Hello,

We sell home appliances through our own web shop and need a robot vacuum and mop with a dock that empties it. Buyers are busy households with pets and long hair. We expect 200,000 sets a year at a shop price of 249 euros, so a packed set should cost us no more than 90 euros.

The robot should pass through a 370 mm gap, soft bristles apart, and under furniture with 110 mm of clearance, often with the lights off. It should cross bevelled door strips up to 20 mm and not fall down stairs. We will advertise 5,300 Pa of suction, and want 35 minutes at that setting. It should hold at least 250 ml of dust and 250 ml of water.

The dock stands in hallways: at most 260 mm wide, 190 mm deep and 370 mm high, and no more than 550 mm out from the wall with the robot parked. It should empty the robot at 17,000 Pa, take 650 W at most from 230 V, and store 2 litres of dust without the owner meeting a dust cloud. We ship to countries with different wall plugs.

Everything travels by parcel service, so keep the set under 5.5 kg unpacked. It must survive ten 800 mm drops in its carton. Returns eat our margin, and hair is their main cause: the main brush must come out by hand, and other wear items with a screwdriver at most. EN 60335-1 and 60335-2-2 apply, and UN 38.3 for the battery.

Your maker should be a normal small-appliance factory: sheet metal, machining, die casting, plastics and rubber moulding, blow moulding, stamping, foam and textile cutting, welding, painting, printing and board assembly, with catalogue suppliers for motors, pumps, sensors, batteries and fasteners.

Please send us a proposal.

**Design reasoning**

**1. A body that can turn in a 370 mm gap**

A straight-fronted body reaches corners better. But with a half width and front reach of 165 mm its corners swing at 233 mm, so it needs 467 mm to turn. Held to 370 mm, it shrinks to 262 mm wide. I choose a round body 330 mm across. The side brush reaches 44 mm past the rim to serve edges.

Rooms are dark, so a camera flush with the 80 mm deck loses to a spinning lidar. Its cap brings the height to 100 mm. The cap floats 1.5 mm over two switches, so the robot notices when it wedges under a sofa.

**2. A tower without a ramp**

A ramp under the wheels would reach about 155 mm ahead of the tower, making a 320 mm deep dock against the 190 mm allowed. So the robot stays on the floor and backs against a tower 228 × 164 × 330 mm.

- The dust bin sits behind the main brush, and the water tank behind the bin. Dust leaves through a tunnel in the tank.
- A moulded foam seal, 4 mm thick in the middle, is squeezed 1.4 mm by the tail. It overlaps the tunnel by 10 mm on each side.
- Sprung charging contacts have 2 mm of travel either way. Each presses with about (37 − 33.2) mm × 0.31 N/mm = 1.2 N.

**3. Keeping the nose down with a full tank**

About 0.28 kg of water sits 127 mm behind the axle: 36 kg mm. The dry robot's nose-down moment is estimated at 49 kg mm, of which two steel blocks give 0.24 kg × 123 mm = 30. Without them the robot would tip onto its mop. A rear roller would avoid the weight, but the mop fills the space behind the axle. The blocks are sawn from bar and need no casting tool.

**4. Wheels that follow sills**

Each gear case is also the swing arm. It pivots about its motor and lets the wheel drop 57.3 × (sin 38° − sin 10°) = 25 mm. A separate gearbox on a sprung carriage would add pieces and cost.

- Needed: carpet drag of 0.15 × 29 N with a full tank, plus about 4 N if the mop is left on, is about 8 N.
- Given: 0.3 N m at a 34 mm radius is 8.8 N per wheel, 17.6 N together, as far as the tyres grip.
- Motor: 0.3 N m × 8.9 rad/s = 2.7 W from a 5 W brushed motor through 60:1, at 0.3 m/s.
- Teeth: a 0.9 N m peak puts 50 N on the last pair. 50/(5 × 0.8 × 0.3) is about 42 MPa, close to the 45 MPa or so at which moist PA6 yields. Repeated stalls have to be tested, and the motor's current limit lowered if the teeth give.
- Bearing: the wheel overhangs its bush by 7 mm, so 10 N at the floor loads the 8 × 6 mm bronze bush with about 15 N, or 0.3 MPa.

Acetal and PA6 gears alternate, so unlike plastics mesh.

**5. Hair and the main brush**

The 150 mm roller carries soft blades and bristle strips. Its housing floats about 2.5 mm down and 5 mm up, and a thin silicone bellows joins it to the bin. The guard opens by two finger loops and the roller lifts out by hand. Its driven end has a sealed ball bearing behind a lip that keeps hair off the seal.

The 10 W motor gives 0.05 N m × 136 rad/s = 6.8 W, or 2.6 N at the tips. The side brush takes 0.03 N m × 16.8 rad/s = 0.5 W from a 1.5 W gearmotor, and comes off with one screw.

**6. Water only when driving**

A gravity drip would wet the floor while the robot is parked. A peristaltic pump is shut at rest, and a sprung valve closes the tank when it is removed. Four outlets at 40 mm pitch feed the 260 mm wide mop. The mop doesn't lift, which saves an actuator; owners must unclip it for carpet.

**7. Emptying at 17 kPa**

A bagless cyclone saves on bags but gives the owner the dust cloud, so the dock takes a bag. The room between ribs, filter and lid is about 2.3 litres, so a bag sold as 3 litres can't quite fill. An open 27 mm hole would let dust out as the bag is lifted, so the bag has a rubber flap that shuts its hole whenever the air stops.

Suction presses the lid down with 27,400 mm² × 0.017 N/mm² = 466 N. Nine ribs, 11 mm deep, share it. Each carries 52 N over about 150 mm, which gives about 20 MPa in ABS, against some 40 MPa at yield, and bends the lid some 1.9 mm; its life under repeated emptying is to be tested. The lid's magnets stay 2.2 mm apart to allow for that.

The blower runs only in short bursts, so a universal motor beats a costlier brushless one. A 650 W motor would take the dock to 672 W or more, as the 24 V supply can add 22 W and its own losses. So this one draws 620 W at most, its tolerance included. Its shaft needs 0.13 N m × 3,142 rad/s = 408 W. The robot's blower runs throughout cleaning, so it is brushless: 0.005 N m × 3,980 rad/s = 20 W from a 28 W unit.

**8. Mains, battery and leads**

A C18 inlet lets one dock serve every 230 V country; the cord is a separate item, still to be chosen. The lower shell and base are PC-ABS V0, the motor shell PP V0, because they surround the mains parts.

The robot carries a 14.4 V, 2.6 Ah pack. Leads run under and over the deck to one main board, with slack at each arm's pivot. Battery, brushed motor and switch leads end in plugs of three different series, so none fits another group's sockets. Three cliff sensors look down along the front edge. With these alone, a reversing robot would stop only when a wheel had dropped over the edge. So two more look down outboard of the mop's front corners, 32 mm behind the axle, and share the bumper switches' plugs. The controller keeps reverse to 0.15 m/s, which leaves 32/150 = 0.2 s to stop.

**9. Making**

- Most shells, the bin, the tank and the ducts: injection-moulded ABS, mostly 1.6 to 2 mm thick with 0.55° of draft. Slides form grilles and ports. The bin is clear, so its filling shows once it is pulled out.
- Gears, arm covers and caster: moulded acetal and PA6.
- Tyres, roller blades and side brush arms: TPE moulded over their cores.
- Bellows, flaps, keys and tank plug: pressed silicone, which strips off undercuts.
- Flat seals: foam cut on steel-rule dies.
- Contacts and bumper springs: strip formed in progressive dies.
- Caster stem: cold-headed. Counterweights: sawn, drilled and zinc-plated.
- Bought: motors, blowers, lidar, pump, battery, switches, filter, bag, bearings, pins and screws. Most screws are two thread-forming sizes, 2.2 × 6.5 and 2.9 × 9.5.

**10. Assembly and service**

1. Fit pump, sensors, weights and side brush motor into the chassis.
2. Add blower and duct, then the bench-built roller and wheel modules, and the caster.
3. Screw down the main board and plug in the leads from the chassis. Slide in bin and tank.
4. Screw on the upper frame; add lidar and keys, plug in their leads through windows in the deck, then fit top plate and cap.
5. Fit the bumper, then battery, roller, guard, side brush and mop from below.
6. Build the dock upward from its base: dust pipe, lower shell with the contacts, boards, blower, upper shell, bag chamber and lid.

The battery comes out under a hatch with two screws. Bag and blower filter lift out by hand. A 28 mm plug opens the foot of the dust pipe.

**11. Check against the brief**

- Robot within 370 mm and under 110 mm: met, 330 and 100 mm.
- Dock 260 × 190 × 370 mm: met, 228 × 164 × 330 mm, or 167 mm deep with the contacts sprung out.
- 550 mm from the wall: 487 mm without the cord; met if the cord's connector and bend need no more than 63 mm behind the dock.
- Mass 5.5 kg: 4.65 kg estimated without the cord; to be weighed with it.
- Dust 250 ml and water 250 ml: met by volume, about 310 and 280 ml.
- Dock storage 2 litres: met by volume, about 2.3 litres; how full the bag gets before suction drops is to be tested, and so is how cleanly it lifts out with its flap shut.
- 5,300 Pa: not shown. The blower is rated at exactly that, which leaves nothing for its tolerance or for leaks. Suction at the floor is to be tested; a shortfall needs a stronger blower.
- 17,000 Pa: to be tested.
- 650 W: not settled by the ratings. The blower's motor draws 620 W at most and the 24 V supply, at 85% efficiency, 22/0.85 = 26 W: together 646 W, which leaves 4 W for the inrush limiter, whose loss is still to be worked out. If it takes more, charging must pause while the blower runs. The dock's total draw, and whether the blower pulls 17,000 Pa on 620 W, have to be tested.
- 35 minutes: 37.4 Wh at 54 W, with every motor at its rating and 2 W for the boards, gives 41 minutes with a new pack; to be tested.
- 20 mm door strips: to be tested. The bumper's edge is 14.5 mm up, so a square step above that stops the robot. It is also 57 mm ahead of the caster's contact, so a bevel steeper than about 14° meets the bumper first. How steep are your strips? Steeper ones need a higher bumper edge.
- Stairs: to be tested, forwards and in reverse. In reverse the robot has to stop within 32 mm, with a full tank too, while its tail hangs over the edge.
- Different wall plugs: met by the inlet, once a cord is chosen for each country.
- Hand and screwdriver service: met for brushes, mop cloth, filters, bag and battery; missed for the caster, whose stem is pressed in, and for the tyres, which need the robot opened first. The caster must get a snap-in stem that a screwdriver can lever out, and its hold in the carton drops has to be tested. Freeing the tyres from below would take a new chassis and wheel housings: may a workshop change them instead? The model that follows has neither change yet, and its release waits for the stem and for your answer.
- Carton drops: to be tested with the packing. The dock motor sits between rubber rings.
- EN 60335 and UN 38.3: to be tested.
- 90 euros: not costed; the maker has to quote for 200,000 sets a year before release. Brushed drive motors, the universal motor, gear cases that serve as arms, sawn weights and the fixed mop serve it.

Weak spots: a full tank leaves only about 1 N on the caster, so braking in reverse at an edge could tip the tail down. How gently it must brake has to be worked out from the weighed robot; if it then can't stop within 32 mm, the steel blocks must grow. Contact force is low, so dirty contacts may need wiping. With the dock close to a wall, the open lid leans on the wall before it reaches its stop.

design.py (build123d, millimetres) builds the pieces and their assembly, and ends with product, the parts list, where each made piece names the folder of its shop programs. Its other words: bodies: what moves as one, the first standing still; joins: how the copies of a body hold; joints: a tree, each at 0 in the pose drawn; stops: copies that meet at the end of a range; couples: gears, screws, belts and cables; followers: pushed along until they touch; rolls: how it runs on the floor; springs: their two ends; cables: drawn only; order: each copy with the way it comes from, and how far; show: about six seconds of the product at work; along: threaded on before the wire is fixed; bends: pressed aside as the other moves; limbs: a latch, tab or flap that bends as part of its piece; yearly: how many are made in a year; spec: the ratings, loads, sizes and flows of such a product; drives: what moves each axis. Part 1 of 5:

FILE: design.py
"""Robot vacuum and mop with its auto-empty dock. The robot faces -y; its left side is +x."""

import functools
import math

from build123d import *


SIDES = (1, -1)  # left, right
WALL, THIN, DRAFT = 2, 1.6, 0.55
LEAN = math.tan(math.radians(DRAFT))
PLAY, TIGHT = 0.2, 0.03  # running fit and press fit of moulded pieces
SMALL, LARGE = 2.2, 2.9  # thread-forming screws
PILOT, CLEAR, BOSS = {SMALL: 1.7, LARGE: 2.3}, {SMALL: 2.5, LARGE: 3.2}, {SMALL: 4.8, LARGE: 6}
COVE, THIN_COVE, RIB_COVE = WALL / 2, THIN / 2, 0.6  # inside corners of walls, of thin walls and at the roots of ribs
STEP_DRAFT = 4  # of edges along which a mould's parting climbs
PIN, BOARD, BARB = 2, 1.6, 0.5
FOAM, SQUEEZED = 2, 1.4  # thin foam seals, free and fitted
SWITCH, SWITCH_BORE, SWITCH_TRAVEL = (12.8, 5.8, 6.5), 4, 1  # subminiature microswitch

# Skin of the robot
SKIN_R, BEAD_R, BEAD_Z, BEAD_ARC = 163.5, 165, (20.5, 24), 85
BELLY, FLOOR, LEDGE, SILL, SEAM, DECK, DECK_TOP, TOP = 10, 12, 17.3, 13, 45, 72, 74, 80
RAMP_R, TUB_R = (112, 138), 151.9
FLANK_Y, BUMPER_Y, BUMPER_Z, BUMPER_TRAVEL = 15, 8, 17, 4
PLATE_R, PLATE_HEM, BEVEL = 152, 74.4, 8.5
FLAT_Y, FLAT_HALF, FLAT_CENTRE, FLAT_CORNER = 18, 141, 69, 62  # the plate's flat top: a rounded square, corner forward
WINDOW, WINDOW_Z = (56, 22), 49
GRILLE_Y, GRILLE_Z, GRILLE_PITCH, GRILLE_SLOT, GRILLE_DASH = (40, 84), (25, 64), 4.8, 1.6, 11
BUTTONS, BUTTON_D = [(-24, -110), (0, -120), (24, -110)], 15
PLATE_HOOKS = [(s * x, y) for s in SIDES for x, y in ((62, -122), (140, -20), (130, 58))]
FRAME_SCREWS = [(87, -101), *[(s * x, y) for s in SIDES for x, y in ((33, -137), (143, 4.5), (73, 109.5))]]
STRIP_R, STRIP_Z, STRIP_SCREW_R, STRIP_ANGLES = 147, 14.5, 158.7, [s * a for s in SIDES for a in (16.5, 55, 83.5)]
GUIDE_X, GUIDE_Y, GUIDE, SWAY = 143.5, -18, 4, 1.5  # the strip's posts guide the bumper and press its switches
LEAF_ANGLE, LEAF_R, LEAF_Z, LEAF_WIDE, LEAF_T = 27, 146, 40.4, 8, 0.4
LEAF_FOOT, LEAF_BLADE, LEAF_TIP, LEAF_BENDS, LEAF_BEND_R = 15, 41, 4, (14, -38), 2
CLIFF, CLIFF_R, CLIFF_ANGLES, CLIFF_NOTCHES = (28, 8), 144.5, (-63, 0, 63), [(-26, 18), (-19, 19), (-18, 26)]
REAR_CLIFF_R, REAR_CLIFF_ANGLES = 147, (-106, 106)  # behind the axle and outboard of the mop
HATCH, HATCH_SCREWS = (-59, -6.5, -99.5, -18.5), [(-11, -27), (-11, -81)]
HATCH_TABS, TAB_WINDOW_Z, PLUG_WAY = (-31, -52), 16.5, (-47, -29, -98.8, -90)
PACK, BAY, BAY_TOP = (37.6, 70), (-56.4, -16.8, -92.5, -20.5), 51.6  # a sleeved 2 x 2 pack of 18650 cells, and its bay
WEIGHT, WEIGHT_AT, WEIGHT_Z, WEIGHT_PITCH, WEIGHT_HOLE = (35, 25, 18), (46.5, -115.5), 26, 19, 3.4  # two steel blocks keep the caster loaded when the tank is full
DECK_WINDOWS = [(-32, 52, -61, -42), (2, 27, -101, -80)]  # over the sockets that are plugged once the frame is on
TAIL_EYE, TAIL_EYE_T = (9, 23, 141), 2.5  # light guides from the tail's skin to the docking receivers
LABEL, LABEL_T = (12, 61, -85, -19), 0.3
BELLY_BEAD = (60, 55.5)  # a low bead between the roller and the mop: half its length, and its y

# Wheel modules: a gear case that swings about its motor
WHEEL_R, WHEEL_X, WHEEL_WIDE, AXLE_Y, RIM_R, TREADS, SIPES = 34, 106.5, 15, 8, 29, 20, (2.7, 4.9)
WHEEL_STAGES = [(0.5, 12, 48), (0.6, 13, 52), (0.8, 12, 45)]  # module, pinion, wheel: 60 to 1
SHIFT, BACKLASH = 0.35, 0.07


def centres(stages):
    """How far each axis of a straight gear train lies from the motor's."""
    return [sum(m * (a + b) / 2 for m, a, b in stages[:k]) for k in range(len(stages) + 1)]


ARM_AXES = centres(WHEEL_STAGES)
ARM, ARM_SLOPE, ARM_DROP, ARM_X, ARM_DEEP = ARM_AXES[-1], 10, 28, 115, 12.2
PIVOT_Y, PIVOT_Z = AXLE_Y - ARM * math.cos(math.radians(ARM_SLOPE)), WHEEL_R + ARM * math.sin(math.radians(ARM_SLOPE))
ARM_ENDS, ARM_SCREWS, SLEEVE_D = (15.5, 21), [(-10, 0), (44, 17), (44, -17)], 29
THRUST = (4, 0.5)  # collars in a gear case's cover bear on the gears and keep their gated faces clear
PIN_SLOT = 0.25  # the cover takes the first gear's pin in a slot, with this much room toward the second and away from it
WELL_X, WELL_Y, HOOD_Y = (97, 117.5, 132), (-45, 30, 49), -65
ARCH_X = 116  # the outboard wall of the housing's arch over the tyre
HOOD_Z, HOOD_ROOF, HOOD_SCREWS = 29.3, 60, [(86, -69), (138.5, -33), (125, 38)]
SPRING_X, SPRING_Z, SPRING_Y, SPRING_D, SPRING_WIRE = 122, 66.3, (-52, 20), 7.5, 0.9
SPRING_HOOK = 5.25  # its hooks go round the arm's lug and the housing's post, and reach this far past their near faces
SPRING_ENDS = SPRING_Y[0] - SPRING_HOOK, SPRING_Y[1] + SPRING_HOOK
SPRING_LONG = SPRING_ENDS[1] - SPRING_ENDS[0]
DROP_X, FINGER, DROP_TRAVEL, DROP_PRESS = 109.5, (2.4, 23.5, 9), 2, 1.5  # a finger on the arm presses the drop switch in the last 4 degrees
MOTOR_D, MOTOR_LONG, MOTOR_HOLES = 24.4, 31, 17  # RF-370 frame

# Roller module
ROLLER_Y, ROLLER_R, ROLLER_HALF, ROLLER_ROWS, ROLLER_TWIST = 13, 19, 76, 3, 55
ROLLER_STAGES = [(0.5, 14, 32), (0.6, 19, 31), (0.6, 17, 30)]  # 6.6 to 1
TRAIN_AXES, TRAIN_SLOPE, TRAIN_X, TRAIN_DEEP = centres(ROLLER_STAGES), 40, 78, 12
TRAIN_Y = ROLLER_Y - TRAIN_AXES[-1] * math.cos(math.radians(TRAIN_SLOPE))
TRAIN_Z = ROLLER_R + TRAIN_AXES[-1] * math.sin(math.radians(TRAIN_SLOPE))
TRAIN_SCREWS, TRAIN_TOP_SCREW = [(-12, 17), (27, 38)], (0, 47)
TUNNEL_R, TUNNEL_END, TUNNEL_Z = 20.5, -83.2, 7
GUARD, GUARD_Z, MOUTH, ROLLER_WELL = (-92, 92, -15.5, 47), 3.5, (-78, 77, -7, 33), (-93, 93, -17, 49)
LATCH_X, LOOP_WIDE = 78, 19  # finger loops of the guard's latches
TAB_X, TAB_Y, TAB_Z, CLASP_X, CLASP_Y, CLASP_Z, CLASP_TOP = 40, -11.6, 14, (70.5, 76.5), 43.5, 13, 22  # its rigid front tabs and sprung rear clasps
FLOAT_X, FLOAT_Y, FLOAT_Z, FLOAT, FLOAT_SCREWS = 69, -44, 20, (-2.5, 5), (-7, 7)
DRIVE_BEARING, DRIVE_SHORT = (8, 12, 3.5), 1.5  # MR128 ball bearing at the roller's driven end, and the room that the core leaves for it
THROAT, THROAT_Y, BELLOWS_WALL, ROLLER_SHAFT = (-30, 30, 28, 41), 38, (49, 50.6), 2.3
FOLD_DEEP, FOLD_WALL = 9, 1.05  # the bellows' fold is deep and thin, so that the roller module floats on its own weight
LIP, LIP_Z = (-60, 60, 39, 40.6), 0.6

# Side brush, caster, lidar, blower, pump
BRUSH, DISH_R, BRUSH_ARM, BRUSH_R, BRUSH_ANGLES = (-99, -86), 43, 42, 78, (55, 175, 295)
BRUSH_MOTOR, BRUSH_SCREWS, BRUSH_EAR_Z = (-78, -100), [(-98, -105), (-76, -80)], 28
CASTER_Y, SOCKET_D, SOCKET_TOP, CASTER_R, TRAIL, STEM_D, STEM_Z = -113, 50, 38, 11, 7, 4, (34, 48)
CAP_HALF, CAP_CENTRE, CAP_CORNER, CAP_Z, HEIGHT, CAP_TRAVEL = 36.5, 14.5, 20.5, 87.5, 100, 1.5
POST_R, POST, POST_TOP, HEAD_D = 33.5, (2.6, 3.4), 96.2, 58
LIDAR_WELL, LIDAR_Z, LIDAR_EAR_Z = (-58, 38, -38, 38), 56, 65
LIDAR_SCREWS, CAP_SPRINGS = ([(i * x, j * y) for i in SIDES for j in SIDES] for x, y in ((29, 20), (31, 31)))
CAP_SWITCH_Y = 34.5  # one ahead and one behind
CAP_COIL, LATCH_COIL, PLUNGER_COIL = (0.4, 5.4), (0.5, 5.4), (0.5, 5)  # wire and outside of the small springs
BLOWER, BLOWER_R, BLOWER_Z, DUCT_SCREWS, DUCT_X = (100, 80), 27, (15, 41), [(88, 109.8), (126, 56)], 69
NOZZLE, AIR_PORT = (133, 62, 78), (65, 95, 59, 66)
MUFFLER_R, MUFFLER_ANGLE = 155.5, 22.5  # a baffle in the blower's jet
PUMP, SPEAKER, WATER_X, WATER_Z, BIN_SWITCH_X = (-90, 76), (-116, 88), -90, 20, -108.5

# Bin, tank and mop
BIN, BIN_Z, BIN_TOP, UNIT_TOP, BIN_HINGE, BIN_KNUCKLE, BIN_OPEN = (-66, 66, 52, 115.3), 12.2, 57, 70.7, 49, (44, 50, 56), 205
SPOUT, SPOUT_END, OUTLET, FILTER = (-20.6, 20.6, 14.2, 38), 126, (-16, 16, 17, 29), (-50, 50, 63, 104)
TANK_Y, TANK_X, FILLER, UNIT_TRAVEL = 115.7, 112, (-70, 130), 190
LATCH_WAY, LATCH_Z, LATCH_TOOTH, LATCH_TRAVEL = (-15, 15, 142, 160), 50, (-6, 6, 144, 148), 3.5
MOP_Y, MOP_X, MOP_R, MOP_Z, MOP_RIM_Y = 58, 130, 162, 4, 86
MOP_PILE = 5  # the cloth's free thickness; the floor squeezes it to MOP_Z, and the sprung wheels limit that load to about 5 N
HOSE, HOSE_BARB, VALVE_D, VALVE_LIFT = (2.5, 4.5), 3, 3.6, 1.2  # silicone hose 2.5 x 4.5; the tank's poppet valve
MOP_HOOKS = [Pos(s * x, y) * Rot(0, 0, turn) for s in SIDES for x, y, turn in ((124, 70, 0), (102, 108, 180))]
MANIFOLD_Y, MANIFOLD_FEED, DRIPS = 63, -76, (-60, -20, 20, 60)
CONTACT_X, CONTACT_T = 47, 0.5
CONTACT_ANGLE = math.degrees(math.asin(CONTACT_X / SKIN_R))

# Boards
MAIN_BOARD, MAIN_Z, MAIN_SCREWS = (-70, 70, -102, -42), 58, [(x, y) for x in (-50, 54) for y in (-50, -79)]
KEY_BOARD, KEY_Z, KEY_SCREWS = (-33, 33, -129, -104), 66.4, [(s * 11, -108.5) for s in SIDES]
EYE_BOARD, EYE_Z, EYE_SCREWS = (-21, 21, -146, -120), 46, [(s * 15, -125) for s in SIDES]
EYE_DIVIDER = (-155.5, -137, 7)  # black foam between the wall sensor's emitter and its receiver
TAIL_BOARD, TAIL_BOARD_T, TAIL_PINS = (-27, 27, 122, 140.8), 0.8, [(s * 22, 127) for s in SIDES]
MAINS_BOARD, MAINS_Z, MAINS_SCREWS = (-98, -51, 193, 286), 13, [(-55, 202), (-93, 281), (-93, 197), (-55, 281)]
BEACON_BOARD, BEACON_Y, BEACON_SCREWS = (-32, 32, 58, 96), 198.5, [(s * 27.5, 77) for s in SIDES]  # its parts face the back, its optics the robot
BEAM_Z, BEAM_PITCH, BAFFLE, DOCK_EYE = 84, 7.5, 1.8, (0, 68)  # two baffles part the beacon into a left, a centre and a right beam

PLUGS = {"battery": (-38, -95), "lidar": (-22, -47), "charge": (-9, -47), "cap": (2, -47), "roller": (14, -47), "blower": (29, -47), "pump": (-62, -47), "speaker": (-38, -47), "bin": (-64, -80),
         "brush": (-55, -97), "front cliff": (-18, -97), "sensors": (-3, -97), "buttons": (14, -97), "tail": (43, -47), **{f"{side} {name}": (s * x, y) for side, s in (("left", 1), ("right", -1))
         for name, x, y in (("wheel", 61, -58), ("drop", 64, -66), ("bumper", 64, -73), ("cliff", 62, -88))}}
BEACON_PLUGS = {"supply": (24, 63), "contacts": (-24, 63), "bag": (-26, 91), "lamp": (26, 91)}  # as seen from the back; the upper two face up
MAINS_PLUGS = {"inlet": (-78.4, 280), "motor": (-57.5, 263), "beacon": (-72, 196.6)}

# Dock
DOCK_Y, DOCK_HALF, DOCK_CENTRE, DOCK_CORNER, DOCK_TOP = 240, (114, 82), (54, 21.5), 58, 330
SHELL_Z, BASE_Z, BAND_Z, RIM_Z, LID_Z = 2, (3, 5), (147, 151), 324, 324.4
RECESS_Y, RECESS_BACK, RECESS_FRONT = 177, (69, 106, 12), (90, 138, 24)  # half width, top, corner radius
PANEL, PANEL_Y, PANEL_SCREWS = (-59, 59, 50, 100), 178, [(s * 36, z) for s in SIDES for z in (59, 91)]
PLUNGER, PLUNGER_Z, PLUNGER_Y, PLUNGER_TRAVEL, BRACKET_Y = (9, 16), 77, 157.8, 2, 193  # the docked robot holds the plungers at mid-travel
LAMP, LAMP_Z, NOTCH = (2.2, 8.5), 162, (30, 320)
PORT, PORT_Y, PORT_SEAL_R = (-20, 20, 16, 36), 165.6, 161.6
PORT_FACE = (-32, 32, 10, 42)
LINER_IN, LINER_WALL, LINER_Z, FLANGE_Z = 8, 2.4, 169, 320
FLOOR_RIB, WALL_RIB, SPOKES, MAT_X, MAT_T = 12, 8, 16, 54, 4  # the chamber's ribs carry the suction, and keep bag and filter off floor and walls
HINGE_Y, HINGE_Z, KNUCKLE_X, LID_OPEN = DOCK_Y + 79, 323, (20, 26, 38, 44), 120  # each pin lies in two knuckles of the chamber
TIE_Z, FRONT_TIES, REAR_TIES = 140, [(s * 45, 171) for s in SIDES], [(s * 81, 300) for s in SIDES]  # screws that clamp the band between the shells
CLEAN_OUT = 28  # a plugged hole under the dust pipe
FAN, FAN_D, FAN_Z, RISER, RISER_TOP, BAG_X, BAG_Z = (-6, 256), 90, (127, 164), (78, 236), 278, 56.7, 292
BASE_SCREWS = [(s * x, DOCK_Y + y) for s in SIDES for x, y in ((103, -14), (62, 68))]
RISER_SCREWS, FEET = [(-30, 197), (72, 261)], [(s * 80, DOCK_Y + y) for s in SIDES for y in (-46, 44)]
FAN_FEET, FAN_EARS, FAN_FOOT_R, FAN_EAR_R = (30, 150, 270), (22.5, 157.5, 225, 315), 33, 55.5
VENT_X, VENT_Z, INLET = range(-20, 45, 6), (22, 62), (-42, 22)  # on the dock's back
CUT_OUT = (27.5, 20, 2)  # panel cut-out of an IEC 60320 C18 inlet


# ---------------------------------------------------------------- sketches and features
def polygon(points, r=0):
    """A sketch through (x, y) or (x, y, radius) corners."""
    corners, edges, ends = [Vector(*p[:2]) for p in points], [], []
    for k, (p, here) in enumerate(zip(points, corners)):
        radius = p[2] if len(p) > 2 else r
        a, b = ((corners[(k + i) % len(corners)] - here).normalized() for i in (-1, 1))
        half = math.radians(a.get_angle(b)) / 2
        reach = radius / math.tan(half)
        ends.append((here + a * reach, here + (a + b).normalized() * (radius / math.sin(half) - radius) if radius else None, here + b * reach))
    for (start, middle, end), following in zip(ends, ends[1:] + ends[:1]):
        if middle is not None:
            edges.append(Edge.make_three_point_arc(start, middle, end))
        if (following[0] - end).length > 1e-6:
            edges.append(Edge.make_line(end, following[0]))
    return Face(Wire(edges))


def rect(x0, x1, y0, y1, r=0, grow=0):
    (x0, x1), (y0, y1) = sorted((x0, x1)), sorted((y0, y1))
    return polygon([(x0 - grow, y0 - grow), (x1 + grow, y0 - grow), (x1 + grow, y1 + grow), (x0 - grow, y1 + grow)], r)


def tile(x, y, wide, high, r=0):
    return rect(x - wide / 2, x + wide / 2, y - high / 2, y + high / 2, r)


def disc(d, x=0, y=0):
    return Face(Wire.make_circle(d / 2, Plane((x, y, 0))))


def polar(r, angle, centre=(0, 0)):
    return centre[0] + r * math.cos(math.radians(angle)), centre[1] + r * math.sin(math.radians(angle))


def hexagon(flats):
    return polygon([polar(flats / math.sqrt(3), a) for a in range(0, 360, 60)])


def hull(circles, grow=0):
    """A belt round circles (x, y, r), listed anticlockwise."""
    edges, ways = [], []
    for (x, y, r), (u, v, s) in zip(circles, circles[1:] + circles[:1]):
        ways.append(math.degrees(math.atan2(v - y, u - x) - math.acos((r - s) / math.hypot(u - x, v - y))))
    for k, (x, y, r) in enumerate(circles):
        u, v, s = circles[(k + 1) % len(circles)]
        turn = (ways[k] - ways[k - 1]) % 360
        edges.append(Edge.make_three_point_arc(*(polar(r + grow, ways[k - 1] + turn * f, (x, y)) for f in (0, 0.5, 1))))
        edges.append(Edge.make_line(polar(r + grow, ways[k], (x, y)), polar(s + grow, ways[k], (u, v))))
    return Face(Wire(edges))


def oval(half, centre, corner, grow=0):
    """A rectangle with barrelled sides: eight tangent arcs."""
    (a, b), (cx, cy) = half, centre
    first = 2 * math.degrees(math.atan((a - cx - corner) / cy))
    last = 90 - 2 * math.degrees(math.atan((b - cy - corner) / cx))
    p, m, q = (polar(corner + grow, t, centre) for t in (first, (first + last) / 2, last))
    arcs = [[(i * x, j * y) for x, y in (p, m, q)] for i in SIDES for j in SIDES]
    arcs += [[(i * p[0], -p[1]), (i * (a + grow), 0), (i * p[0], p[1])] for i in SIDES]
    arcs += [[(-q[0], j * q[1]), (0, j * (b + grow)), (q[0], j * q[1])] for j in SIDES]
    return Face(Wire([Edge.make_three_point_arc(*arc) for arc in arcs]))


def teeth(module, count, shift, phase=0):
    """An involute gear of 20 degrees, with a tooth at the angle of phase."""
    pitch, alpha = module * count / 2, math.radians(20)
    base, tip, root = pitch * math.cos(alpha), pitch + module * (1 + shift), pitch - module * (1.25 - shift)
    involute = lambda a: math.tan(a) - a
    thick = module * (math.pi / 2 + 2 * shift * math.tan(alpha)) - BACKLASH
    half = lambda r: math.degrees(thick / 2 / pitch + involute(alpha) - involute(math.acos(min(base / r, 1))))
    foot = max(root, base)
    radii, edges = (foot, (foot + tip) / 2, tip), []
    for k in range(count):
        a, b = (phase + 360 * i / count for i in (k, k + 1))
        up, down = [polar(r, a - half(r)) for r in radii], [polar(r, a + half(r)) for r in radii[::-1]]
        gap = [down[-1], *([polar(root, a + half(foot)), polar(root, b - half(foot))] if root < foot else []), polar(foot, b - half(foot))]
        edges += [Edge.make_three_point_arc(*up), Edge.make_line(up[-1], down[0]), Edge.make_three_point_arc(*down)]
        edges += [Edge.make_line(p, q) for p, q in zip(gap, gap[1:])]
    return Face(Wire(edges))


def prism(sketch, start, end, draft=DRAFT, along="z", on=Location()):
    """The sketch drawn out from start to end, narrowing by the draft. Along x it is drawn in (y, z), along y in (x, z)."""
    if along == "y":
        start, end = -start, -end
    solid = Solid.extrude(Pos(0, 0, start) * sketch, (0, 0, end - start))
    if draft:
        sides = [f for f in solid.faces() if abs(f.normal_at().Z) < 0.01]
        solid = solid.draft(sides, Plane((0, 0, start), z_dir=(0, 0, end - start)), draft)
    return on * {"x": Plane.YZ, "y": Plane.XZ, "z": Plane.XY}[along].location * solid


def cup(sketch, start, end, r, along="z"):
    """A prism with its far end rounded: the room in a hollow piece, or its outside."""
    body = prism(sketch, start, end, DRAFT, along)
    return body.fillet(r, body.faces().sort_by(Axis.Y if along == "y" else Axis.Z)[-1 if end > start else 0].edges())


def rib_section(thick, floor, top, r=RIB_COVE):
    """The section of a drafted rib that stands on a floor, with its roots rounded."""
    half, foot = thick / 2, thick / 2 + r + 0.2
    side = [(foot, floor - 0.5), (foot, floor), (half, floor, r), (half - (top - floor) * LEAN, top)]
    return polygon([(s * u, *rest) for s in SIDES for u, *rest in side[::s]])


def turned(points, r=0, arc=360):
    """A profile of (radius, z) revolved about z."""
    return Solid.revolve(Plane.XZ * polygon(points, r), arc, Axis.Z)


def ahead_of(y):
    return prism(rect(-200, 200, -200, y), 0, 120, 0)


def cut(*tools):
    add(list(tools), mode=Mode.SUBTRACT)


def pad(*feature, **words):
    add(prism(*feature, **words))


def pocket(*feature, **words):
    cut(prism(*feature, **words))


def cove(r, where=None):
    """Rounds the root of the last feature; or, of its edges, those whose middle passes the test."""
    fillet([edge for edge in edges(Select.LAST) if where(edge @ 0.5)] if where else edges(Select.NEW), r)


def near(a, b):
    return abs(a - b) < 0.1


def upright(edge):
    return abs((edge % 0.5).Z) > 0.99


def posts(places, d, start, end, draft=DRAFT, **words):
    add([prism(disc(d, *p), start, end, draft, **words) for p in places])


def holes(places, d, start, end, draft=0, **words):
    cut(*[prism(disc(d, *p), start, end, draft, **words) for p in places])


def bosses(places, screw, root, tip, depth=None, draft=DRAFT, **words):
    """Bosses for thread-forming screws, each with its pilot hole and lead-in."""
    way = math.copysign(1, root - tip)
    depth = depth or abs(root - tip) - 1
    posts(places, BOSS[screw] + abs(root - tip) * LEAN, root, tip, draft, **words)
    cut(*[prism(disc(PILOT[screw], *p), tip, tip + way * depth, **words) + prism(disc(PILOT[screw] + 0.6, *p), tip, tip + way * 0.3, 45, **words) for p in places])


def hook_sides(root, tip, wide=6):
    """The sides of a snap arm lean, because the steel that forms its barb through a window shuts along them."""
    return prism(tile(0, 0, wide, 10), root, tip, STEP_DRAFT)


def hook(root, catch, wide=6, thick=1.3):
    """A snap arm along z with its face on y = 0. Its barb points to +y, with a lead-in and a 45 degree ramp that lets go under a pull."""
    way = math.copysign(1, catch - root)
    tip = catch + way * 2.8
    profile = [(-thick - 0.2, root), (-0.1, root), (0, catch), (BARB + 0.1, catch + way * 0.6), (BARB + 0.1, catch + way), (-0.3, tip), (-thick, tip)]
    return prism(polygon(profile), -wide, wide, 0, "x") & hook_sides(root, tip, wide)


def bearing_at(angle, r=0):
    """A frame at r from the robot's centre, that many degrees left of straight ahead; its -y points outward."""
    return Rot(0, 0, angle) * Pos(0, -r, 0)


def facing(origin, z_dir, x_dir=None):
    return Plane(origin=origin, z_dir=z_dir, **({"x_dir": x_dir} if x_dir else {})).location


def both(x, y):
    return [(s * x, y) for s in SIDES]


# ---------------------------------------------------------------- chassis, frame, plate, bumper
def dish(lift=0):
    """The conical hollow in which the side brush turns."""
    return Pos(*BRUSH) * turned([(0, 0), (DISH_R + 4, 0), (DISH_R + 4, BELLY - 1 + lift), (16, LEDGE - 0.3 + lift), (0, LEDGE - 0.3 + lift)])


def belly(lift, rim, top, corner=0):
    """What lies above the chassis's front floor, with its ramp and dish."""
    ramp = [(0, BELLY + lift), (RAMP_R[0], BELLY + lift, 40), (RAMP_R[1], LEDGE + lift, 14)]
    return turned([*ramp, (rim[0], LEDGE + lift, corner), (rim[1], top), (0, top)]) - dish(lift)


def step_y(z):
    """The face of the step from the rear floor up to the ledge leans forward."""
    return FLANK_Y - (z - BELLY) * math.tan(math.radians(STEP_DRAFT))


def ahead_of_step():
    return prism(polygon([(-300, -40), (step_y(-40), -40), (step_y(40), 40), (-300, 40)]), -300, 300, 0, "x")


def well(s, front, grow=0):
    """The plan of a wheel's well: a long lane for the tyre and a short one for its arm."""
    (a, b, c), (_, d, e) = WELL_X, WELL_Y
    corners = [(a - grow, front - grow), (c + grow, front - grow, 3 + grow), (c + grow, d + grow), (b + grow, d + grow), (b + grow, e + grow), (a - grow, e + grow)]
    return polygon([(s * x, *rest) for x, *rest in corners], 1)


def leaf_frame(s):
    """Where a bumper spring's foot lies: x runs along it toward the front centre, y outward."""
    way = (bearing_at(s * LEAF_ANGLE) * Pos(-s, 0, 0)).position
    return facing((bearing_at(s * LEAF_ANGLE, LEAF_R) * Pos(s * 20, 0, LEAF_Z)).position, (0, 0, s), way)


def chassis_floor():
    step = [(step_y(BELLY + 1), BELLY + 1), (FLANK_Y + WALL + 0.1, BELLY + 1), (FLANK_Y + WALL, LEDGE), (step_y(LEDGE), LEDGE)]
    rear = turned([(0, BELLY), (SKIN_R, BELLY, 1.5), (SKIN_R, SILL), (SKIN_R - 2.4, SILL), (SKIN_R - 2.4, FLOOR), (0, FLOOR)])
    add(belly(0, (TUB_R, TUB_R - 0.3), SEAM) & ahead_of(FLANK_Y + WALL))
    cut(belly(WALL, (TUB_R - 2.1, TUB_R - 1.8), SEAM + 1, COVE))
    add(rear - ahead_of_step())
    for s in SIDES:
        add(prism(polygon(step), s * 120, s * 170, 0, "x") & prism(disc(2 * TUB_R + 0.14), BELLY, LEDGE))
    pocket(rect(-TANK_X - 1, TANK_X + 1, 100, 170), FLOOR, SILL + 1, 0)
    pocket(rect(*LABEL, 5, 0.2), BELLY, BELLY + LABEL_T, 0)
    half, y = BELLY_BEAD
    bead = [(half + 3.4, y + 3.4), (half, y), (half - 0.5, y + 1.2), (half + 2.5, y + 4.2)]
    pad(polygon([*bead[:2], *((-u, v) for u, v in (*bead[1::-1], *bead[:1:-1])), *bead[2:]]), BELLY, BELLY - 0.8, 0)
    for s in SIDES:  # a rebate at the front of each flank
        pocket(rect(s * 149.5, s * 161, FLANK_Y - 1, FLANK_Y + 2.5), BELLY, BELLY + 0.4, 0)


def chassis_wells():
    for s in SIDES:
        curb = prism(well(s, HOOD_Y, WALL), FLOOR - 1, HOOD_Z) & belly(1, (TUB_R, TUB_R), SEAM).fuse(prism(rect(-150, 150, FLANK_Y + 1, 60), FLOOR - 1, SEAM, 0))
        add(curb - prism(well(s, HOOD_Y, 0.2), HOOD_Z, BELLY) - prism(rect(s * 112, s * 140, -70, WELL_Y[0] + 4), HOOD_Z + 1, 0))
        inboard, outboard = s * (WELL_X[0] - WALL), s * (WELL_X[2] + WALL)
        cove(THIN_COVE, lambda p: near(p.X, inboard) and near(p.Z, FLOOR) or near(p.X, outboard) and WELL_Y[0] / 2 < p.Y < 0 and p.Z < LEDGE + WALL)
        pocket(well(s, WELL_Y[0]), LEDGE + 3, BELLY - 1, 0)
        for (x, y), root in zip(HOOD_SCREWS, (FLOOR if s > 0 else LEDGE - 0.6, LEDGE + 1, FLOOR)):
            bosses([(s * x, y)], LARGE, root, HOOD_Z, HOOD_Z - root - 1)
        pad(rect(s * (FLOAT_X - 2), s * (FLOAT_X + 2), FLOAT_Y - 7, FLOAT_Y + 7), FLOOR - 0.5, FLOAT_Z + 2.1)  # the roller module's cradle
        bosses([(s * FLOAT_X, FLOAT_Y + y) for y in FLOAT_SCREWS], SMALL, FLOOR - 0.5, FLOAT_Z + 2.1)
        pocket(polygon([(FLOAT_Y + i * w, z, r) for i, w, z, r in ((-1, 2.15, 25, 0), (-1, 2.1, FLOAT_Z - 2.1, 2.05), (1, 2.1, FLOAT_Z - 2.1, 2.05), (1, 2.15, 25, 0))]), s * (FLOAT_X - 4), s * (FLOAT_X + 4), 0, "x")
        pocket(tile(s * LATCH_X, ROLLER_WELL[3] + 2, LOOP_WIDE + 2, 10, 1), BELLY - 1, FLOOR + 1, 0)
    pocket(rect(*ROLLER_WELL, 1), BELLY - 1, FLOOR + 3, 0)


def weight_screws():
    return [(x + s * WEIGHT_PITCH / 2, y) for x, y in both(*WEIGHT_AT) for s in SIDES]


def tab_windows():
    """Where the hatch's tabs reach through the battery bay's wall."""
    return [prism(rect(HATCH[0] - 3.6, BAY[0] + 1, y - 4.3, y + 4.3), FLOOR, TAB_WINDOW_Z, 1) for y in HATCH_TABS]


def cliff_places():
    """Three cliff sensors along the front edge, and two that watch the floor in reverse."""
    front = [bearing_at(a, CLIFF_R) * Pos(0, 0, LEDGE) for a in CLIFF_ANGLES]
    return front + [bearing_at(a, REAR_CLIFF_R) * Pos(0, 0, BELLY) for a in REAR_CLIFF_ANGLES]


def chassis_front():
    # battery bay, with the seat of its hatch
    pad(rect(*HATCH, 7, WALL), FLOOR - 0.5, FLOOR + WALL, 0)
    add(cup(rect(*BAY, 2.6, WALL), FLOOR, BAY_TOP + WALL, WALL))
    cove(COVE)
    pad(rect(*PLUG_WAY, 3, WALL), FLOOR, BAY_TOP + WALL)
    fillet(edges(Select.NEW).filter_by(upright), RIB_COVE)
    bosses(HATCH_SCREWS, LARGE, FLOOR + 11, FLOOR, 9.5, draft=-DRAFT)
    pocket(rect(*HATCH, 5.2, PLAY) - disc(SOCKET_D + 2 * WALL, 0, CASTER_Y), BELLY - 1, FLOOR, 0)
    cut(cup(rect(*BAY, COVE + 0.4), FLOOR, BAY_TOP, COVE))
    pocket(rect(*PLUG_WAY, 1), FLOOR, BAY_TOP + 3)  # the battery's plug is reached from the bay
    cut(*tab_windows())
    # main board: two bosses on the bay, two pillars cored from under the label
    pillars = [p for p in MAIN_SCREWS if p[0] > 0]
    posts(pillars, 8.6, FLOOR, MAIN_Z - 9)
    cove(COVE, lambda p: near(p.Z, FLOOR))
    holes(pillars, 5.2, BELLY, MAIN_Z - 11, DRAFT)
    bosses(pillars, SMALL, MAIN_Z - 9, MAIN_Z, 8)
    bosses([p for p in MAIN_SCREWS if p[0] < 0], SMALL, BAY_TOP + WALL, MAIN_Z, 5.6)
    for x, y in weight_screws():
        ramp = (math.hypot(x, y) - RAMP_R[0]) / (RAMP_R[1] - RAMP_R[0]) * (LEDGE - BELLY)
        bosses([(x, y)], LARGE, BELLY + 1.3 + ramp, WEIGHT_Z, 8.5)
    # caster socket
    add(cup(disc(SOCKET_D + 2 * WALL, 0, CASTER_Y), BELLY, SOCKET_TOP + WALL, WALL + COVE) & belly(1, (TUB_R, TUB_R), SEAM))
    fillet(edges(Select.NEW).filter_by(lambda edge: (edge @ 0.5).X > 0 or (edge @ 0.5).Y < HATCH[2] - WALL - 1), COVE)
    cut(cup(disc(SOCKET_D, 0, CASTER_Y), BELLY - 1, SOCKET_TOP, COVE))
    for end in STEM_Z:
        posts([(0, CASTER_Y)], 8.4, SOCKET_TOP + 1, end)
        cove(COVE)
    holes([(0, CASTER_Y)], STEM_D + PLAY, STEM_Z[0], STEM_Z[1])
    bosses(EYE_SCREWS, SMALL, SOCKET_TOP + WALL, EYE_Z, 6.5)
    posts([(6, -91)], 2.6, SOCKET_TOP + 1, MAIN_Z)  # backs the main board under its plugs
    pocket(tile(0, -TUB_R, 44, 10), SEAM + 1, SEAM - 2, 0)
    # side brush: collar and bosses of its gearmotor
    posts([BRUSH], 30, LEDGE, 14.2)
    cut(cup(disc(26.5, *BRUSH), 14, LEDGE - 0.3, RIB_COVE))
    pocket(rect(12, 16, -1.5, 1.5), 14, 15.7, 0, on=Pos(*BRUSH) * Rot(0, 0, -10))  # a notch in the collar
    holes([BRUSH], 10, 14, LEDGE + 3)
    bosses(BRUSH_SCREWS[:1], SMALL, LEDGE + 1, BRUSH_EAR_Z, 8)
    bosses(BRUSH_SCREWS[1:], SMALL, LEDGE - 1, BRUSH_EAR_Z, 8)
    for place in cliff_places():
        pad(tile(0, 0, CLIFF[0] + 3, CLIFF[1] + 3, 2), 1, 4.5, on=place)
        pocket(tile(0, 0, *CLIFF, 1), 3, -2, 0, on=place)
        pocket(tile(0, 0, *CLIFF, 1), 3, 5, -8, on=place)
    for s in SIDES:
        # bumper: guide slot, switch pocket, and the three ribs that grip a leaf spring
        pad(tile(s * GUIDE_X, GUIDE_Y + 10.5, 8.6, 10.8, 1), LEDGE + 1, LEDGE + 5, 0)
        pocket(tile(s * GUIDE_X, GUIDE_Y + 10.5, SWITCH[1], 8), LEDGE + WALL, LEDGE + 6, 0)
        half, front = GUIDE / 2 + PLAY, GUIDE_Y - GUIDE / 2  # the slot's ramps centre the bumper, and turn a push from the side onto the switches
        back = front + GUIDE + BUMPER_TRAVEL
        side = [(half, front), (half + SWAY, front + SWAY), (half + SWAY, back - SWAY), (half, back)]
        pocket(polygon([(s * GUIDE_X + i * u, y) for i in SIDES for u, y in side[::i]]), LEDGE - 1, LEDGE + 6, 0)
        frame, low = leaf_frame(s), s * (LEDGE + 1 - LEAF_Z)
        for x, y0, y1 in ((2, LEAF_T, 3.6), (LEAF_FOOT - 2, LEAF_T, 4.6), (LEAF_FOOT / 2, -3, 0)):
            pad(rect(x - 0.8, x + 0.8, y0, y1), s * LEAF_WIDE / 2, low, -DRAFT, on=frame)
        pad(rect(LEAF_FOOT / 2 - 0.7, LEAF_FOOT / 2 + 0.7, -1, 4.4), -s * LEAF_WIDE / 2, low, -DRAFT, on=frame)
        pocket(rect(LEAF_FOOT + 6, LEAF_FOOT + 36, 0, 9), s * 6, -s * (LEAF_WIDE / 2 + 0.4), on=frame)


def bay_holes():
    """For the water socket and the bin switch's plunger."""
    ways = ((disc(8, WATER_X, WATER_Z), 3.2), (disc(9.6, WATER_X, WATER_Z), 1.2), (disc(3, BIN_SWITCH_X, FLOOR + SWITCH[0] / 2), 3.2))
    return [prism(sketch, TANK_Y - deep, TANK_Y + 1, 0, "y") for sketch, deep in ways]


def chassis_rear():
    for s in SIDES:
        x, y = BIN[1] + 0.3, TANK_Y
        pad(polygon([(s * a, *rest) for a, *rest in ((x, 57), (x + 2.7, 57), (x + 2.7, y - 2.7, COVE + 0.4), (TANK_X - 0.5, y - 2.7), (TANK_X - 0.5, y), (x, y, 4.1))]), FLOOR, DECK - PLAY)
        cove(COVE, lambda p: near(p.Z, FLOOR))
    pocket(rect(BIN_SWITCH_X - SWITCH[1] / 2 - PLAY, BIN_SWITCH_X + SWITCH[1] / 2 + PLAY, TANK_Y - 5, TANK_Y - 2.7), FLOOR, FLOOR + WALL, 0)  # the bin switch stands against the wall
    pocket(rect(60, 75, AIR_PORT[0] - 4, AIR_PORT[1] + 4), DECK, AIR_PORT[2] - 4.5)
    cut(*bay_holes())
    pad(rect(THROAT[0] - 10, THROAT[1] + 10, *BELLOWS_WALL), FLOOR, THROAT[3] + 4)  # a fork that holds the bellows against the bin
    cove(THIN_COVE, lambda p: near(p.Z, FLOOR) and near(p.Y, BELLOWS_WALL[1]))
    pocket(rect(THROAT[0] - 2.7, THROAT[1] + 2.7, 45, 55), THROAT[3] + 5, THROAT[2] - 2.6)
    shoulder = BLOWER_Z[1] + WALL - 10  # the duct's two pillars, cored from below
    for outline in (lambda inset: tile(DUCT_SCREWS[0][0], 110.6, 8.4 - 2 * inset, 8.4 - 2 * inset, 0.5), lambda inset: disc(8.6 - 2 * inset, *DUCT_SCREWS[1])):
        pad(outline(0), FLOOR, shoulder)
        cove(THIN_COVE, lambda p: near(p.Z, FLOOR))
        pocket(outline(THIN), BELLY, shoulder - WALL)
    pad(tile(DUCT_SCREWS[0][0], TANK_Y - 2.7, 4.4, 3), shoulder, shoulder + 10)
    bosses(DUCT_SCREWS, LARGE, shoulder, shoulder + 10, 9)
    for angle in (140, 200, 260, 20):
        pad(rect(BLOWER_R + 0.2, BLOWER_R + 3.5, -0.8, 0.8), FLOOR, BLOWER_Z[0] + 5, on=Pos(*BLOWER) * Rot(0, 0, angle + 15))
    pad(tile(*PUMP, 23, 19, 2), FLOOR, FLOOR + 3, 0)
    pocket(tile(PUMP[0], PUMP[1] - 2, 20.2, 20.2, 1), FLOOR, FLOOR + 4, 0)  # the pump slides in from the front
    posts([SPEAKER], 26, FLOOR, FLOOR + 3, 0)
    cove(RIB_COVE, lambda p: near(p.Z, FLOOR))
    holes([SPEAKER], 23.2, FLOOR, FLOOR + 4)
    posts([(MANIFOLD_FEED, MANIFOLD_Y)], HOSE_BARB + 0.3, FLOOR, FLOOR + 7)
    holes([(MANIFOLD_FEED, MANIFOLD_Y)], 1.6, BELLY, FLOOR + 7)
    cut(*[prism(rect(-3.3, 3.3, -2.3, 0.1), BELLY - 1, FLOOR + 1, 0, on=place) for place in MOP_HOOKS])


@functools.cache
def make_chassis():
    with BuildPart() as chassis:
        chassis_floor()
        chassis_front()
        chassis_wells()
        chassis_rear()
        add(prism(disc(10, *FRAME_SCREWS[0]), BELLY + 1, SEAM) & belly(1, (TUB_R, TUB_R), DECK))
        cove(RIB_COVE)
        add([prism(disc(10, x, y), LEDGE + 1, SEAM) if y < FLANK_Y else prism(tile(x, y, 11, 11, 1), BELLY + 1, SEAM) for x, y in FRAME_SCREWS[1:]])
        fillet(chassis.edges(Select.NEW).filter_by(upright), RIB_COVE)
        fillet([edge for edge in chassis.edges().filter_by(GeomType.CIRCLE) if near(edge.arc_center.Z, LEDGE + WALL) and near(edge.radius, 5) and edge.length > 15], RIB_COVE)
        cut(*[prism(disc(6.8, x, y) if y < FLANK_Y else tile(x, y, 7.6, 7.6, 1), BELLY, SEAM - WALL) for x, y in FRAME_SCREWS])
        holes(FRAME_SCREWS, CLEAR[LARGE], SEAM - 3, SEAM + 1)
    return chassis.part


@functools.cache
def make_counterweight():
    with BuildPart() as weight:
        pad(tile(0, 0, *WEIGHT[:2]), 0, WEIGHT[2], 0)
        holes(both(WEIGHT_PITCH / 2, 0), WEIGHT_HOLE, 0, WEIGHT[2])
    return weight.part


def skin_r(z):
    return SKIN_R - (z - BUMPER_Z) * LEAN


def rim(foot, inner):
    """The wall and crest that the bumper and the flanks share, with the groove inside."""
    crest = [(skin_r(TOP), TOP, 0.9), (skin_r(TOP) - 2, TOP, 0.8), (skin_r(TOP) - 3.4, DECK_TOP, 3)]
    return turned([(skin_r(foot), foot), *crest, (inner, DECK_TOP), (inner, DECK), (skin_r(DECK) - WALL, DECK, COVE), (skin_r(foot) - WALL, foot)])


def grille(grow=0):
    """Slanted dashes, drawn in (y, z)."""
    slots, (y0, y1), (z0, z1) = [], GRILLE_Y, GRILLE_Z
    for k in range(1, int((y1 - y0 + z1 - z0) / GRILLE_PITCH) + 1):
        line = y0 + z0 + k * GRILLE_PITCH
        start, end = max(y0, line - z1), min(y1, line - z0)
        breaks = [start, *(y for y in range(y0 + (k % 2) * GRILLE_DASH // 2, y1, GRILLE_DASH) if start + 3.2 < y < end - 3.2), end]
        slots += [Pos((a + b) / 2, line - (a + b) / 2) * Rot(0, 0, -45) * tile(0, 0, (b - a) * math.sqrt(2) - 1.8 + 2 * grow, GRILLE_SLOT + 2 * grow) for a, b in zip(breaks, breaks[1:]) if b - a > 3]
    return slots


def contact_frame(s):
    """A charging contact of the robot: x runs inward from its face, y across, z up from under the deck."""
    return Rot(0, 0, -90 - s * CONTACT_ANGLE) * Pos(-SKIN_R, 0, DECK - CONTACT_T)


CLIP_SPAN, CLIP_WIDE, CLIP_LEG = 17, 14, 6.5  # the robot's contact
TIP_SPAN, TIP_WIDE, TIP_LEG = 11, 4.4, 7  # the dock's contact


def tail_ways(grow=0.1):
    """Where the two light guides pass through the plate's hem and the rim."""
    x0, x1, front = TAIL_EYE
    return [prism(rect(s * (x0 - grow), s * (x1 + grow), DECK_TOP, DECK_TOP + TAIL_EYE_T + grow), front + 6, SKIN_R + 1, 0, "y") for s in SIDES]

@functools.cache
def make_upper_frame():
    shoulder = DECK - PLAY
    front = [(0, DECK), (146.5, DECK, COVE), (146.5, shoulder - WALL, COVE), (TUB_R - 2.1, shoulder - WALL, WALL), (TUB_R - 1.8, SEAM), (TUB_R - 0.3, SEAM), (TUB_R, shoulder - WALL, COVE),
             (155.5, shoulder - WALL), (155.5, shoulder), (148.5, shoulder, RIB_COVE), (148.5, DECK_TOP), (0, DECK_TOP)]
    with BuildPart() as frame:
        add(rim(SILL, 0) - prism(rect(-200, 200, -200, FLANK_Y + 0.6), SILL - 1, TOP + 1, DRAFT))
        add(turned(front) & ahead_of(FLANK_Y + WALL))
        for s in SIDES:
            add(prism(rect(s * (TUB_R - 1.2), s * 170, FLANK_Y + 0.1, FLANK_Y + 2.7), DECK + 1, SILL) & turned([(0, SILL), (skin_r(SILL) - 1, SILL), (skin_r(DECK) - 1, DECK + 1), (0, DECK + 1)]))
            fillet(frame.edges(Select.NEW).filter_by(upright).filter_by_position(Axis.Y, FLANK_Y + WALL, FLANK_Y + 3).sort_by(SortBy.LENGTH)[-1], THIN_COVE)
            pad(rect(s * (TUB_R - 3), s * (TUB_R + 1), FLANK_Y + 0.1, FLANK_Y + 2.7), DECK + 1, SEAM)
            pocket(rect(-1, CONTACT_T, -CLIP_WIDE / 2 - PLAY, CLIP_WIDE / 2 + PLAY), 0, CLIP_LEG + 3, 0, on=contact_frame(s))
            pocket(rect(CLIP_SPAN - CONTACT_T, CLIP_SPAN + 1, -CLIP_WIDE / 2 - PLAY, CLIP_WIDE / 2 + PLAY), 0, 4, 0, on=contact_frame(s))
        pocket(rect(-TANK_X - 1.2, TANK_X + 1.2, 100, 200), SILL - 1, DECK)  # bay of the bin and tank
        pocket(tile(0, -TUB_R, 44, 10), SEAM - 1, WINDOW_Z + WINDOW[1] / 2)  # the front sensors look out here
        bosses(FRAME_SCREWS, LARGE, DECK, SEAM, 26)
        fillet([edge for edge in frame.edges().filter_by(GeomType.CIRCLE) if near(edge.arc_center.Z, DECK) and edge.radius < 4 and edge.is_closed], COVE)
        # the lidar's well
        add(cup(rect(*LIDAR_WELL, 5, WALL), DECK, LIDAR_Z - WALL, WALL + COVE))
        cove(COVE, lambda p: near(p.Z, DECK))
        cut(cup(rect(*LIDAR_WELL, 3), DECK_TOP, LIDAR_Z, COVE))
        bosses(LIDAR_SCREWS, SMALL, LIDAR_Z, LIDAR_EAR_Z)
        posts(CAP_SPRINGS, 4, LIDAR_Z, TOP - 2.4)
        for s in SIDES:
            pad(rect(-8, 8, s * (LIDAR_WELL[3] + 1), s * (CAP_SWITCH_Y - 4.1)), LIDAR_Z, LIDAR_Z + 3, 0)
            pocket(tile(0, s * CAP_SWITCH_Y, *SWITCH[:2]), LIDAR_Z, LIDAR_Z + 4, 0)
        # buttons, latch, the plate's hooks and the ways of the leads
        bosses(KEY_SCREWS, SMALL, DECK, KEY_Z + BOARD, 6)
        holes(BUTTONS, 10.5, DECK - 1, DECK_TOP + 1)
        pocket(rect(*LATCH_TOOTH, 0, PLAY), DECK - 1, DECK_TOP + 1, 0)
        cut(*[prism(rect(x + math.copysign(0.1, x), x - math.copysign(2.4, x), y - 4.3, y + 4.3), DECK - 1, DECK_TOP + 1, 0) for x, y in PLATE_HOOKS])
        cut(*[prism(rect(*window, 3), DECK - 1, DECK_TOP + 1, 0) for window in DECK_WINDOWS])
        pocket(rect(*TAIL_BOARD, 2, PLAY), DECK_TOP - TAIL_BOARD_T, DECK_TOP + 1, 0)  # seat of the tail board
        posts(TAIL_PINS, 2.6, DECK_TOP - TAIL_BOARD_T, DECK_TOP + 1.2, 4)
        cut(*tail_ways())
        cut(*[prism(slot, s * 125, s * 170, 0, "x") for slot in grille() for s in SIDES])
    return frame.part


def plate_crown(top):
    """All that lies under the flat top and its bevel."""
    flat = lambda grow, z: Pos(0, FLAT_Y, z) * Rot(0, 0, 45) * oval((FLAT_HALF,) * 2, (FLAT_CENTRE,) * 2, FLAT_CORNER, grow).outer_wire()
    return Solid.make_loft([flat(8 / math.tan(math.radians(BEVEL)), top - 8), flat(0, top)], ruled=True)


def plate_grooves(x, y, reach=1):
    """The groove of one of the plate's hooks, which takes the deck."""
    return prism(rect(x, x + math.copysign(reach, x), y - 4, y + 4), DECK, DECK_TOP, 0)


@functools.cache
def make_top_plate():
    with BuildPart() as plate:
        add(turned([(0, PLATE_HEM), (PLATE_R, PLATE_HEM), (PLATE_R - 0.1, TOP + 0.5, 3.5), (0, TOP + 0.5)]) & plate_crown(TOP))
        cut(turned([(0, PLATE_HEM - 1), (PLATE_R - 1.7, PLATE_HEM - 1), (PLATE_R - 1.9, TOP - 1.5, 1.5), (0, TOP - 1.5)]) & plate_crown(TOP - WALL))
        for x, y in PLATE_HOOKS:
            s = math.copysign(1, x)
            profile = [(-1.3, TOP - 2.6), (BARB + 0.1, TOP - 2.6), (BARB + 0.1, DECK - 0.5), (-0.3, DECK - 2.3), (-1.1, DECK - 2.3)]
            add(prism(polygon([(x + s * u, z + 1.2 * (z > DECK_TOP and y > -100)) for u, z in profile]), y - 4, y + 4, 0, "y"))
            cut(plate_grooves(x, y))
        for angle in range(0, 360, 45):  # ribs that lie on the deck
            pad(rect(64, 96, -0.6, 0.6), TOP - WALL + 0.1, DECK_TOP, on=Rot(0, 0, angle))
        posts(TAIL_PINS, 5.2, TOP - WALL + 0.1, DECK_TOP)  # hold the tail board down on its pins
        holes(TAIL_PINS, 2.9, DECK_TOP, TOP - WALL, DRAFT)
        cut(*tail_ways(PLAY))
        posts(BUTTONS, BUTTON_D + 3, TOP - WALL + 0.1, DECK_TOP + 1, 0)
        holes(BUTTONS, BUTTON_D + 0.2, DECK_TOP, TOP + 1, DRAFT)
        holes([(0, 0)], 2 * (POST_R + 2.2), TOP - 3, TOP + 1)
    return plate.part


@functools.cache
def make_tail_window():
    """A flat guide of clear PC; turned over, it serves the other side."""
    x0, x1, front = TAIL_EYE
    with BuildPart() as guide:
        pad(rect(x0, x1, front, SKIN_R) & disc(2 * skin_r(TOP)), -TAIL_EYE_T / 2, TAIL_EYE_T / 2, 0)
    return guide.part


def make_button_pad():
    with BuildPart() as keys:
        pad(hull([(*p, BUTTON_D / 2 + 3) for p in BUTTONS]), DECK_TOP, DECK_TOP + 1, 0)
        for place in BUTTONS:
            add(Pos(*place) * turned([(0, DECK_TOP), (BUTTON_D / 2 - 0.4, DECK_TOP), (BUTTON_D / 2 - 0.5, TOP, 0.6), (0, TOP)]))
        holes(BUTTONS, BUTTON_D - 3.6, DECK_TOP, TOP - 1.8, 1)
        posts(BUTTONS, 3.2, TOP - 1.8, KEY_Z + BOARD + 5.2, 1)
    return keys.part


def strip_screws():
    return [polar(STRIP_SCREW_R, a - 90) for a in STRIP_ANGLES]


def window_outline(grow=0):
    return hull([(s * (WINDOW[0] - WINDOW[1]) / 2, WINDOW_Z, WINDOW[1] / 2) for s in SIDES], grow)


def window_opening():
    return prism(window_outline(0.6), -SKIN_R - 1, -SKIN_R + 7, 5, "y")


@functools.cache
def make_bumper():
    low, high = BEAD_Z
    bead = [(SKIN_R - 1, low - 0.6), (BEAD_R, low + 0.4), (BEAD_R, high - 0.4), (SKIN_R - 1, high + 0.6)]
    with BuildPart() as bumper:
        add(rim(BUMPER_Z, PLATE_R + 1) & prism(rect(-200, 200, -200, BUMPER_Y + 0.6), BUMPER_Z, TOP + 1))
        add(Rot(0, 0, -90 - BEAD_ARC) * turned(bead, arc=2 * BEAD_ARC))
        for angle in STRIP_ANGLES:
            pad(tile(0, -1.6, 3, 3.6), BUMPER_Z + 8, BUMPER_Z, on=bearing_at(angle, STRIP_SCREW_R))
        bosses(strip_screws(), SMALL, BUMPER_Z + 8, BUMPER_Z, 6.6)
        cut(window_opening())
    return bumper.part


def make_bumper_window():
    shell = lambda inset: turned([(0, 30), (skin_r(30) - inset, 30), (skin_r(70) - inset, 70), (0, 70)])
    with BuildPart() as window:
        add(prism(window_outline(), -SKIN_R + 8, -SKIN_R - 1, 1, "y") & shell(0.4))
        add(prism(window_outline(2.2), -SKIN_R + 8, -SKIN_R, 1, "y") & shell(WALL))
        cut(shell(WALL + 1.3))
    return window.part


@functools.cache
def make_bumper_strip():
    with BuildPart() as strip:
        add(turned([(STRIP_R, STRIP_Z), (SKIN_R - 0.1, STRIP_Z, 1.4), (SKIN_R, BUMPER_Z), (STRIP_R, BUMPER_Z)]) & ahead_of(BUMPER_Y + 0.6))
        for s in SIDES:
            pad(polygon([(s * x, y) for x, y in ((150, -40), (140.5, -34), (140.5, -8), (145, 2), (150, 2))]), STRIP_Z + 0.9, BUMPER_Z, 0)
            pad(tile(s * GUIDE_X, GUIDE_Y, GUIDE, GUIDE), BUMPER_Z, LEDGE + 11)
        for angle, notch in zip(CLIFF_ANGLES, CLIFF_NOTCHES):
            pocket(rect(*notch, -11, 8, 1), STRIP_Z - 1, BUMPER_Z + 1, 0, on=bearing_at(angle, CLIFF_R))
        pocket(tile(0, 0, 14, 5), STRIP_Z, STRIP_Z + 1.2, 0, on=bearing_at(-43, STRIP_R))  # rebate beside the side brush
        holes([BRUSH], 42, STRIP_Z - 1, BUMPER_Z + 1)
        for place, angle in zip(strip_screws(), STRIP_ANGLES):
            holes([place], 5.5 if abs(angle) == max(STRIP_ANGLES) else 4.8, STRIP_Z, STRIP_Z + 1.2)
        holes(strip_screws(), CLEAR[SMALL], STRIP_Z, BUMPER_Z)
    return strip.part


def bent_strip(legs, angles, radius, thick, wide):
    """A strip along x from the origin that lies between y = 0 and thick; a positive bend turns it toward +y."""
    here, solids = Location(), []
    for leg, angle in zip(legs, (*angles, 0)):
        solids.append(prism(rect(0, leg, 0, thick), -wide / 2, wide / 2, 0, on=here))
        here *= Pos(leg, 0)
        if angle:
            centre = radius + thick if angle > 0 else -radius
            section = Plane.YZ * rect(0, thick, -wide / 2, wide / 2)
            solids.append(here * Solid.revolve(section, abs(angle), Axis((0, centre, 0), (0, 0, angle))))
            here *= Pos(0, centre) * Rot(0, 0, angle) * Pos(0, -centre)
    return solids


@functools.cache
def make_bumper_spring():
    with BuildPart() as leaf:
        add(bent_strip((LEAF_FOOT, LEAF_BLADE, LEAF_TIP), LEAF_BENDS, LEAF_BEND_R, LEAF_T, LEAF_WIDE))
    return leaf.part


def contact(span, leg, wide):
    """A U of strip: its back lies on z = 0 from x = 0 to span, and its legs rise."""
    corner = 2 * CONTACT_T
    with BuildPart() as clip:
        u = [(0, leg), (0, 0, corner), (span, 0, corner), (span, leg), (span - CONTACT_T, leg), (span - CONTACT_T, CONTACT_T, CONTACT_T), (CONTACT_T, CONTACT_T, CONTACT_T), (CONTACT_T, leg)]
        pad(polygon(u), -wide / 2, wide / 2, 0, "y")
    return clip.part


@functools.cache
def make_robot_contact():
    return contact(CLIP_SPAN, CLIP_LEG - CONTACT_T, CLIP_WIDE)


@functools.cache
def make_dock_contact():
    return contact(TIP_SPAN, TIP_LEG, TIP_WIDE)


def make_battery_hatch():
    with BuildPart() as hatch:
        pad(rect(*HATCH, 5), BELLY, FLOOR, 0)
        cut(dish())
        holes([(0, CASTER_Y)], SOCKET_D + 2 * WALL + 2 * PLAY, BELLY, FLOOR)
        holes(HATCH_SCREWS, 6.2, BELLY, BELLY + 0.9)
        holes(HATCH_SCREWS, CLEAR[LARGE], BELLY, FLOOR)
        tongue = polygon([(HATCH[0] + u, FLOOR + v) for u, v in ((-2.5, 0), (2, 0), (2, 1.5), (-2, 1.5), (-2.5, 1))])
        add([prism(tongue, y - 4, y + 4, 0, "y") for y in HATCH_TABS])
    return hatch.part


def sheet(sketch, thick):
    """A flat piece that a steel-rule die cuts."""
    with BuildPart() as flat:
        extrude(sketch, thick, dir=(0, 0, 1))
    return flat.part


def make_label():
    return sheet(rect(*LABEL, 5), LABEL_T)


def make_sensor_divider():
    front, back, high = EYE_DIVIDER
    return sheet(rect(front, back, 0, high, 0.5), 3)


def make_battery_pad():
    return sheet(tile(0, 0, 30, 36, 3), 3)
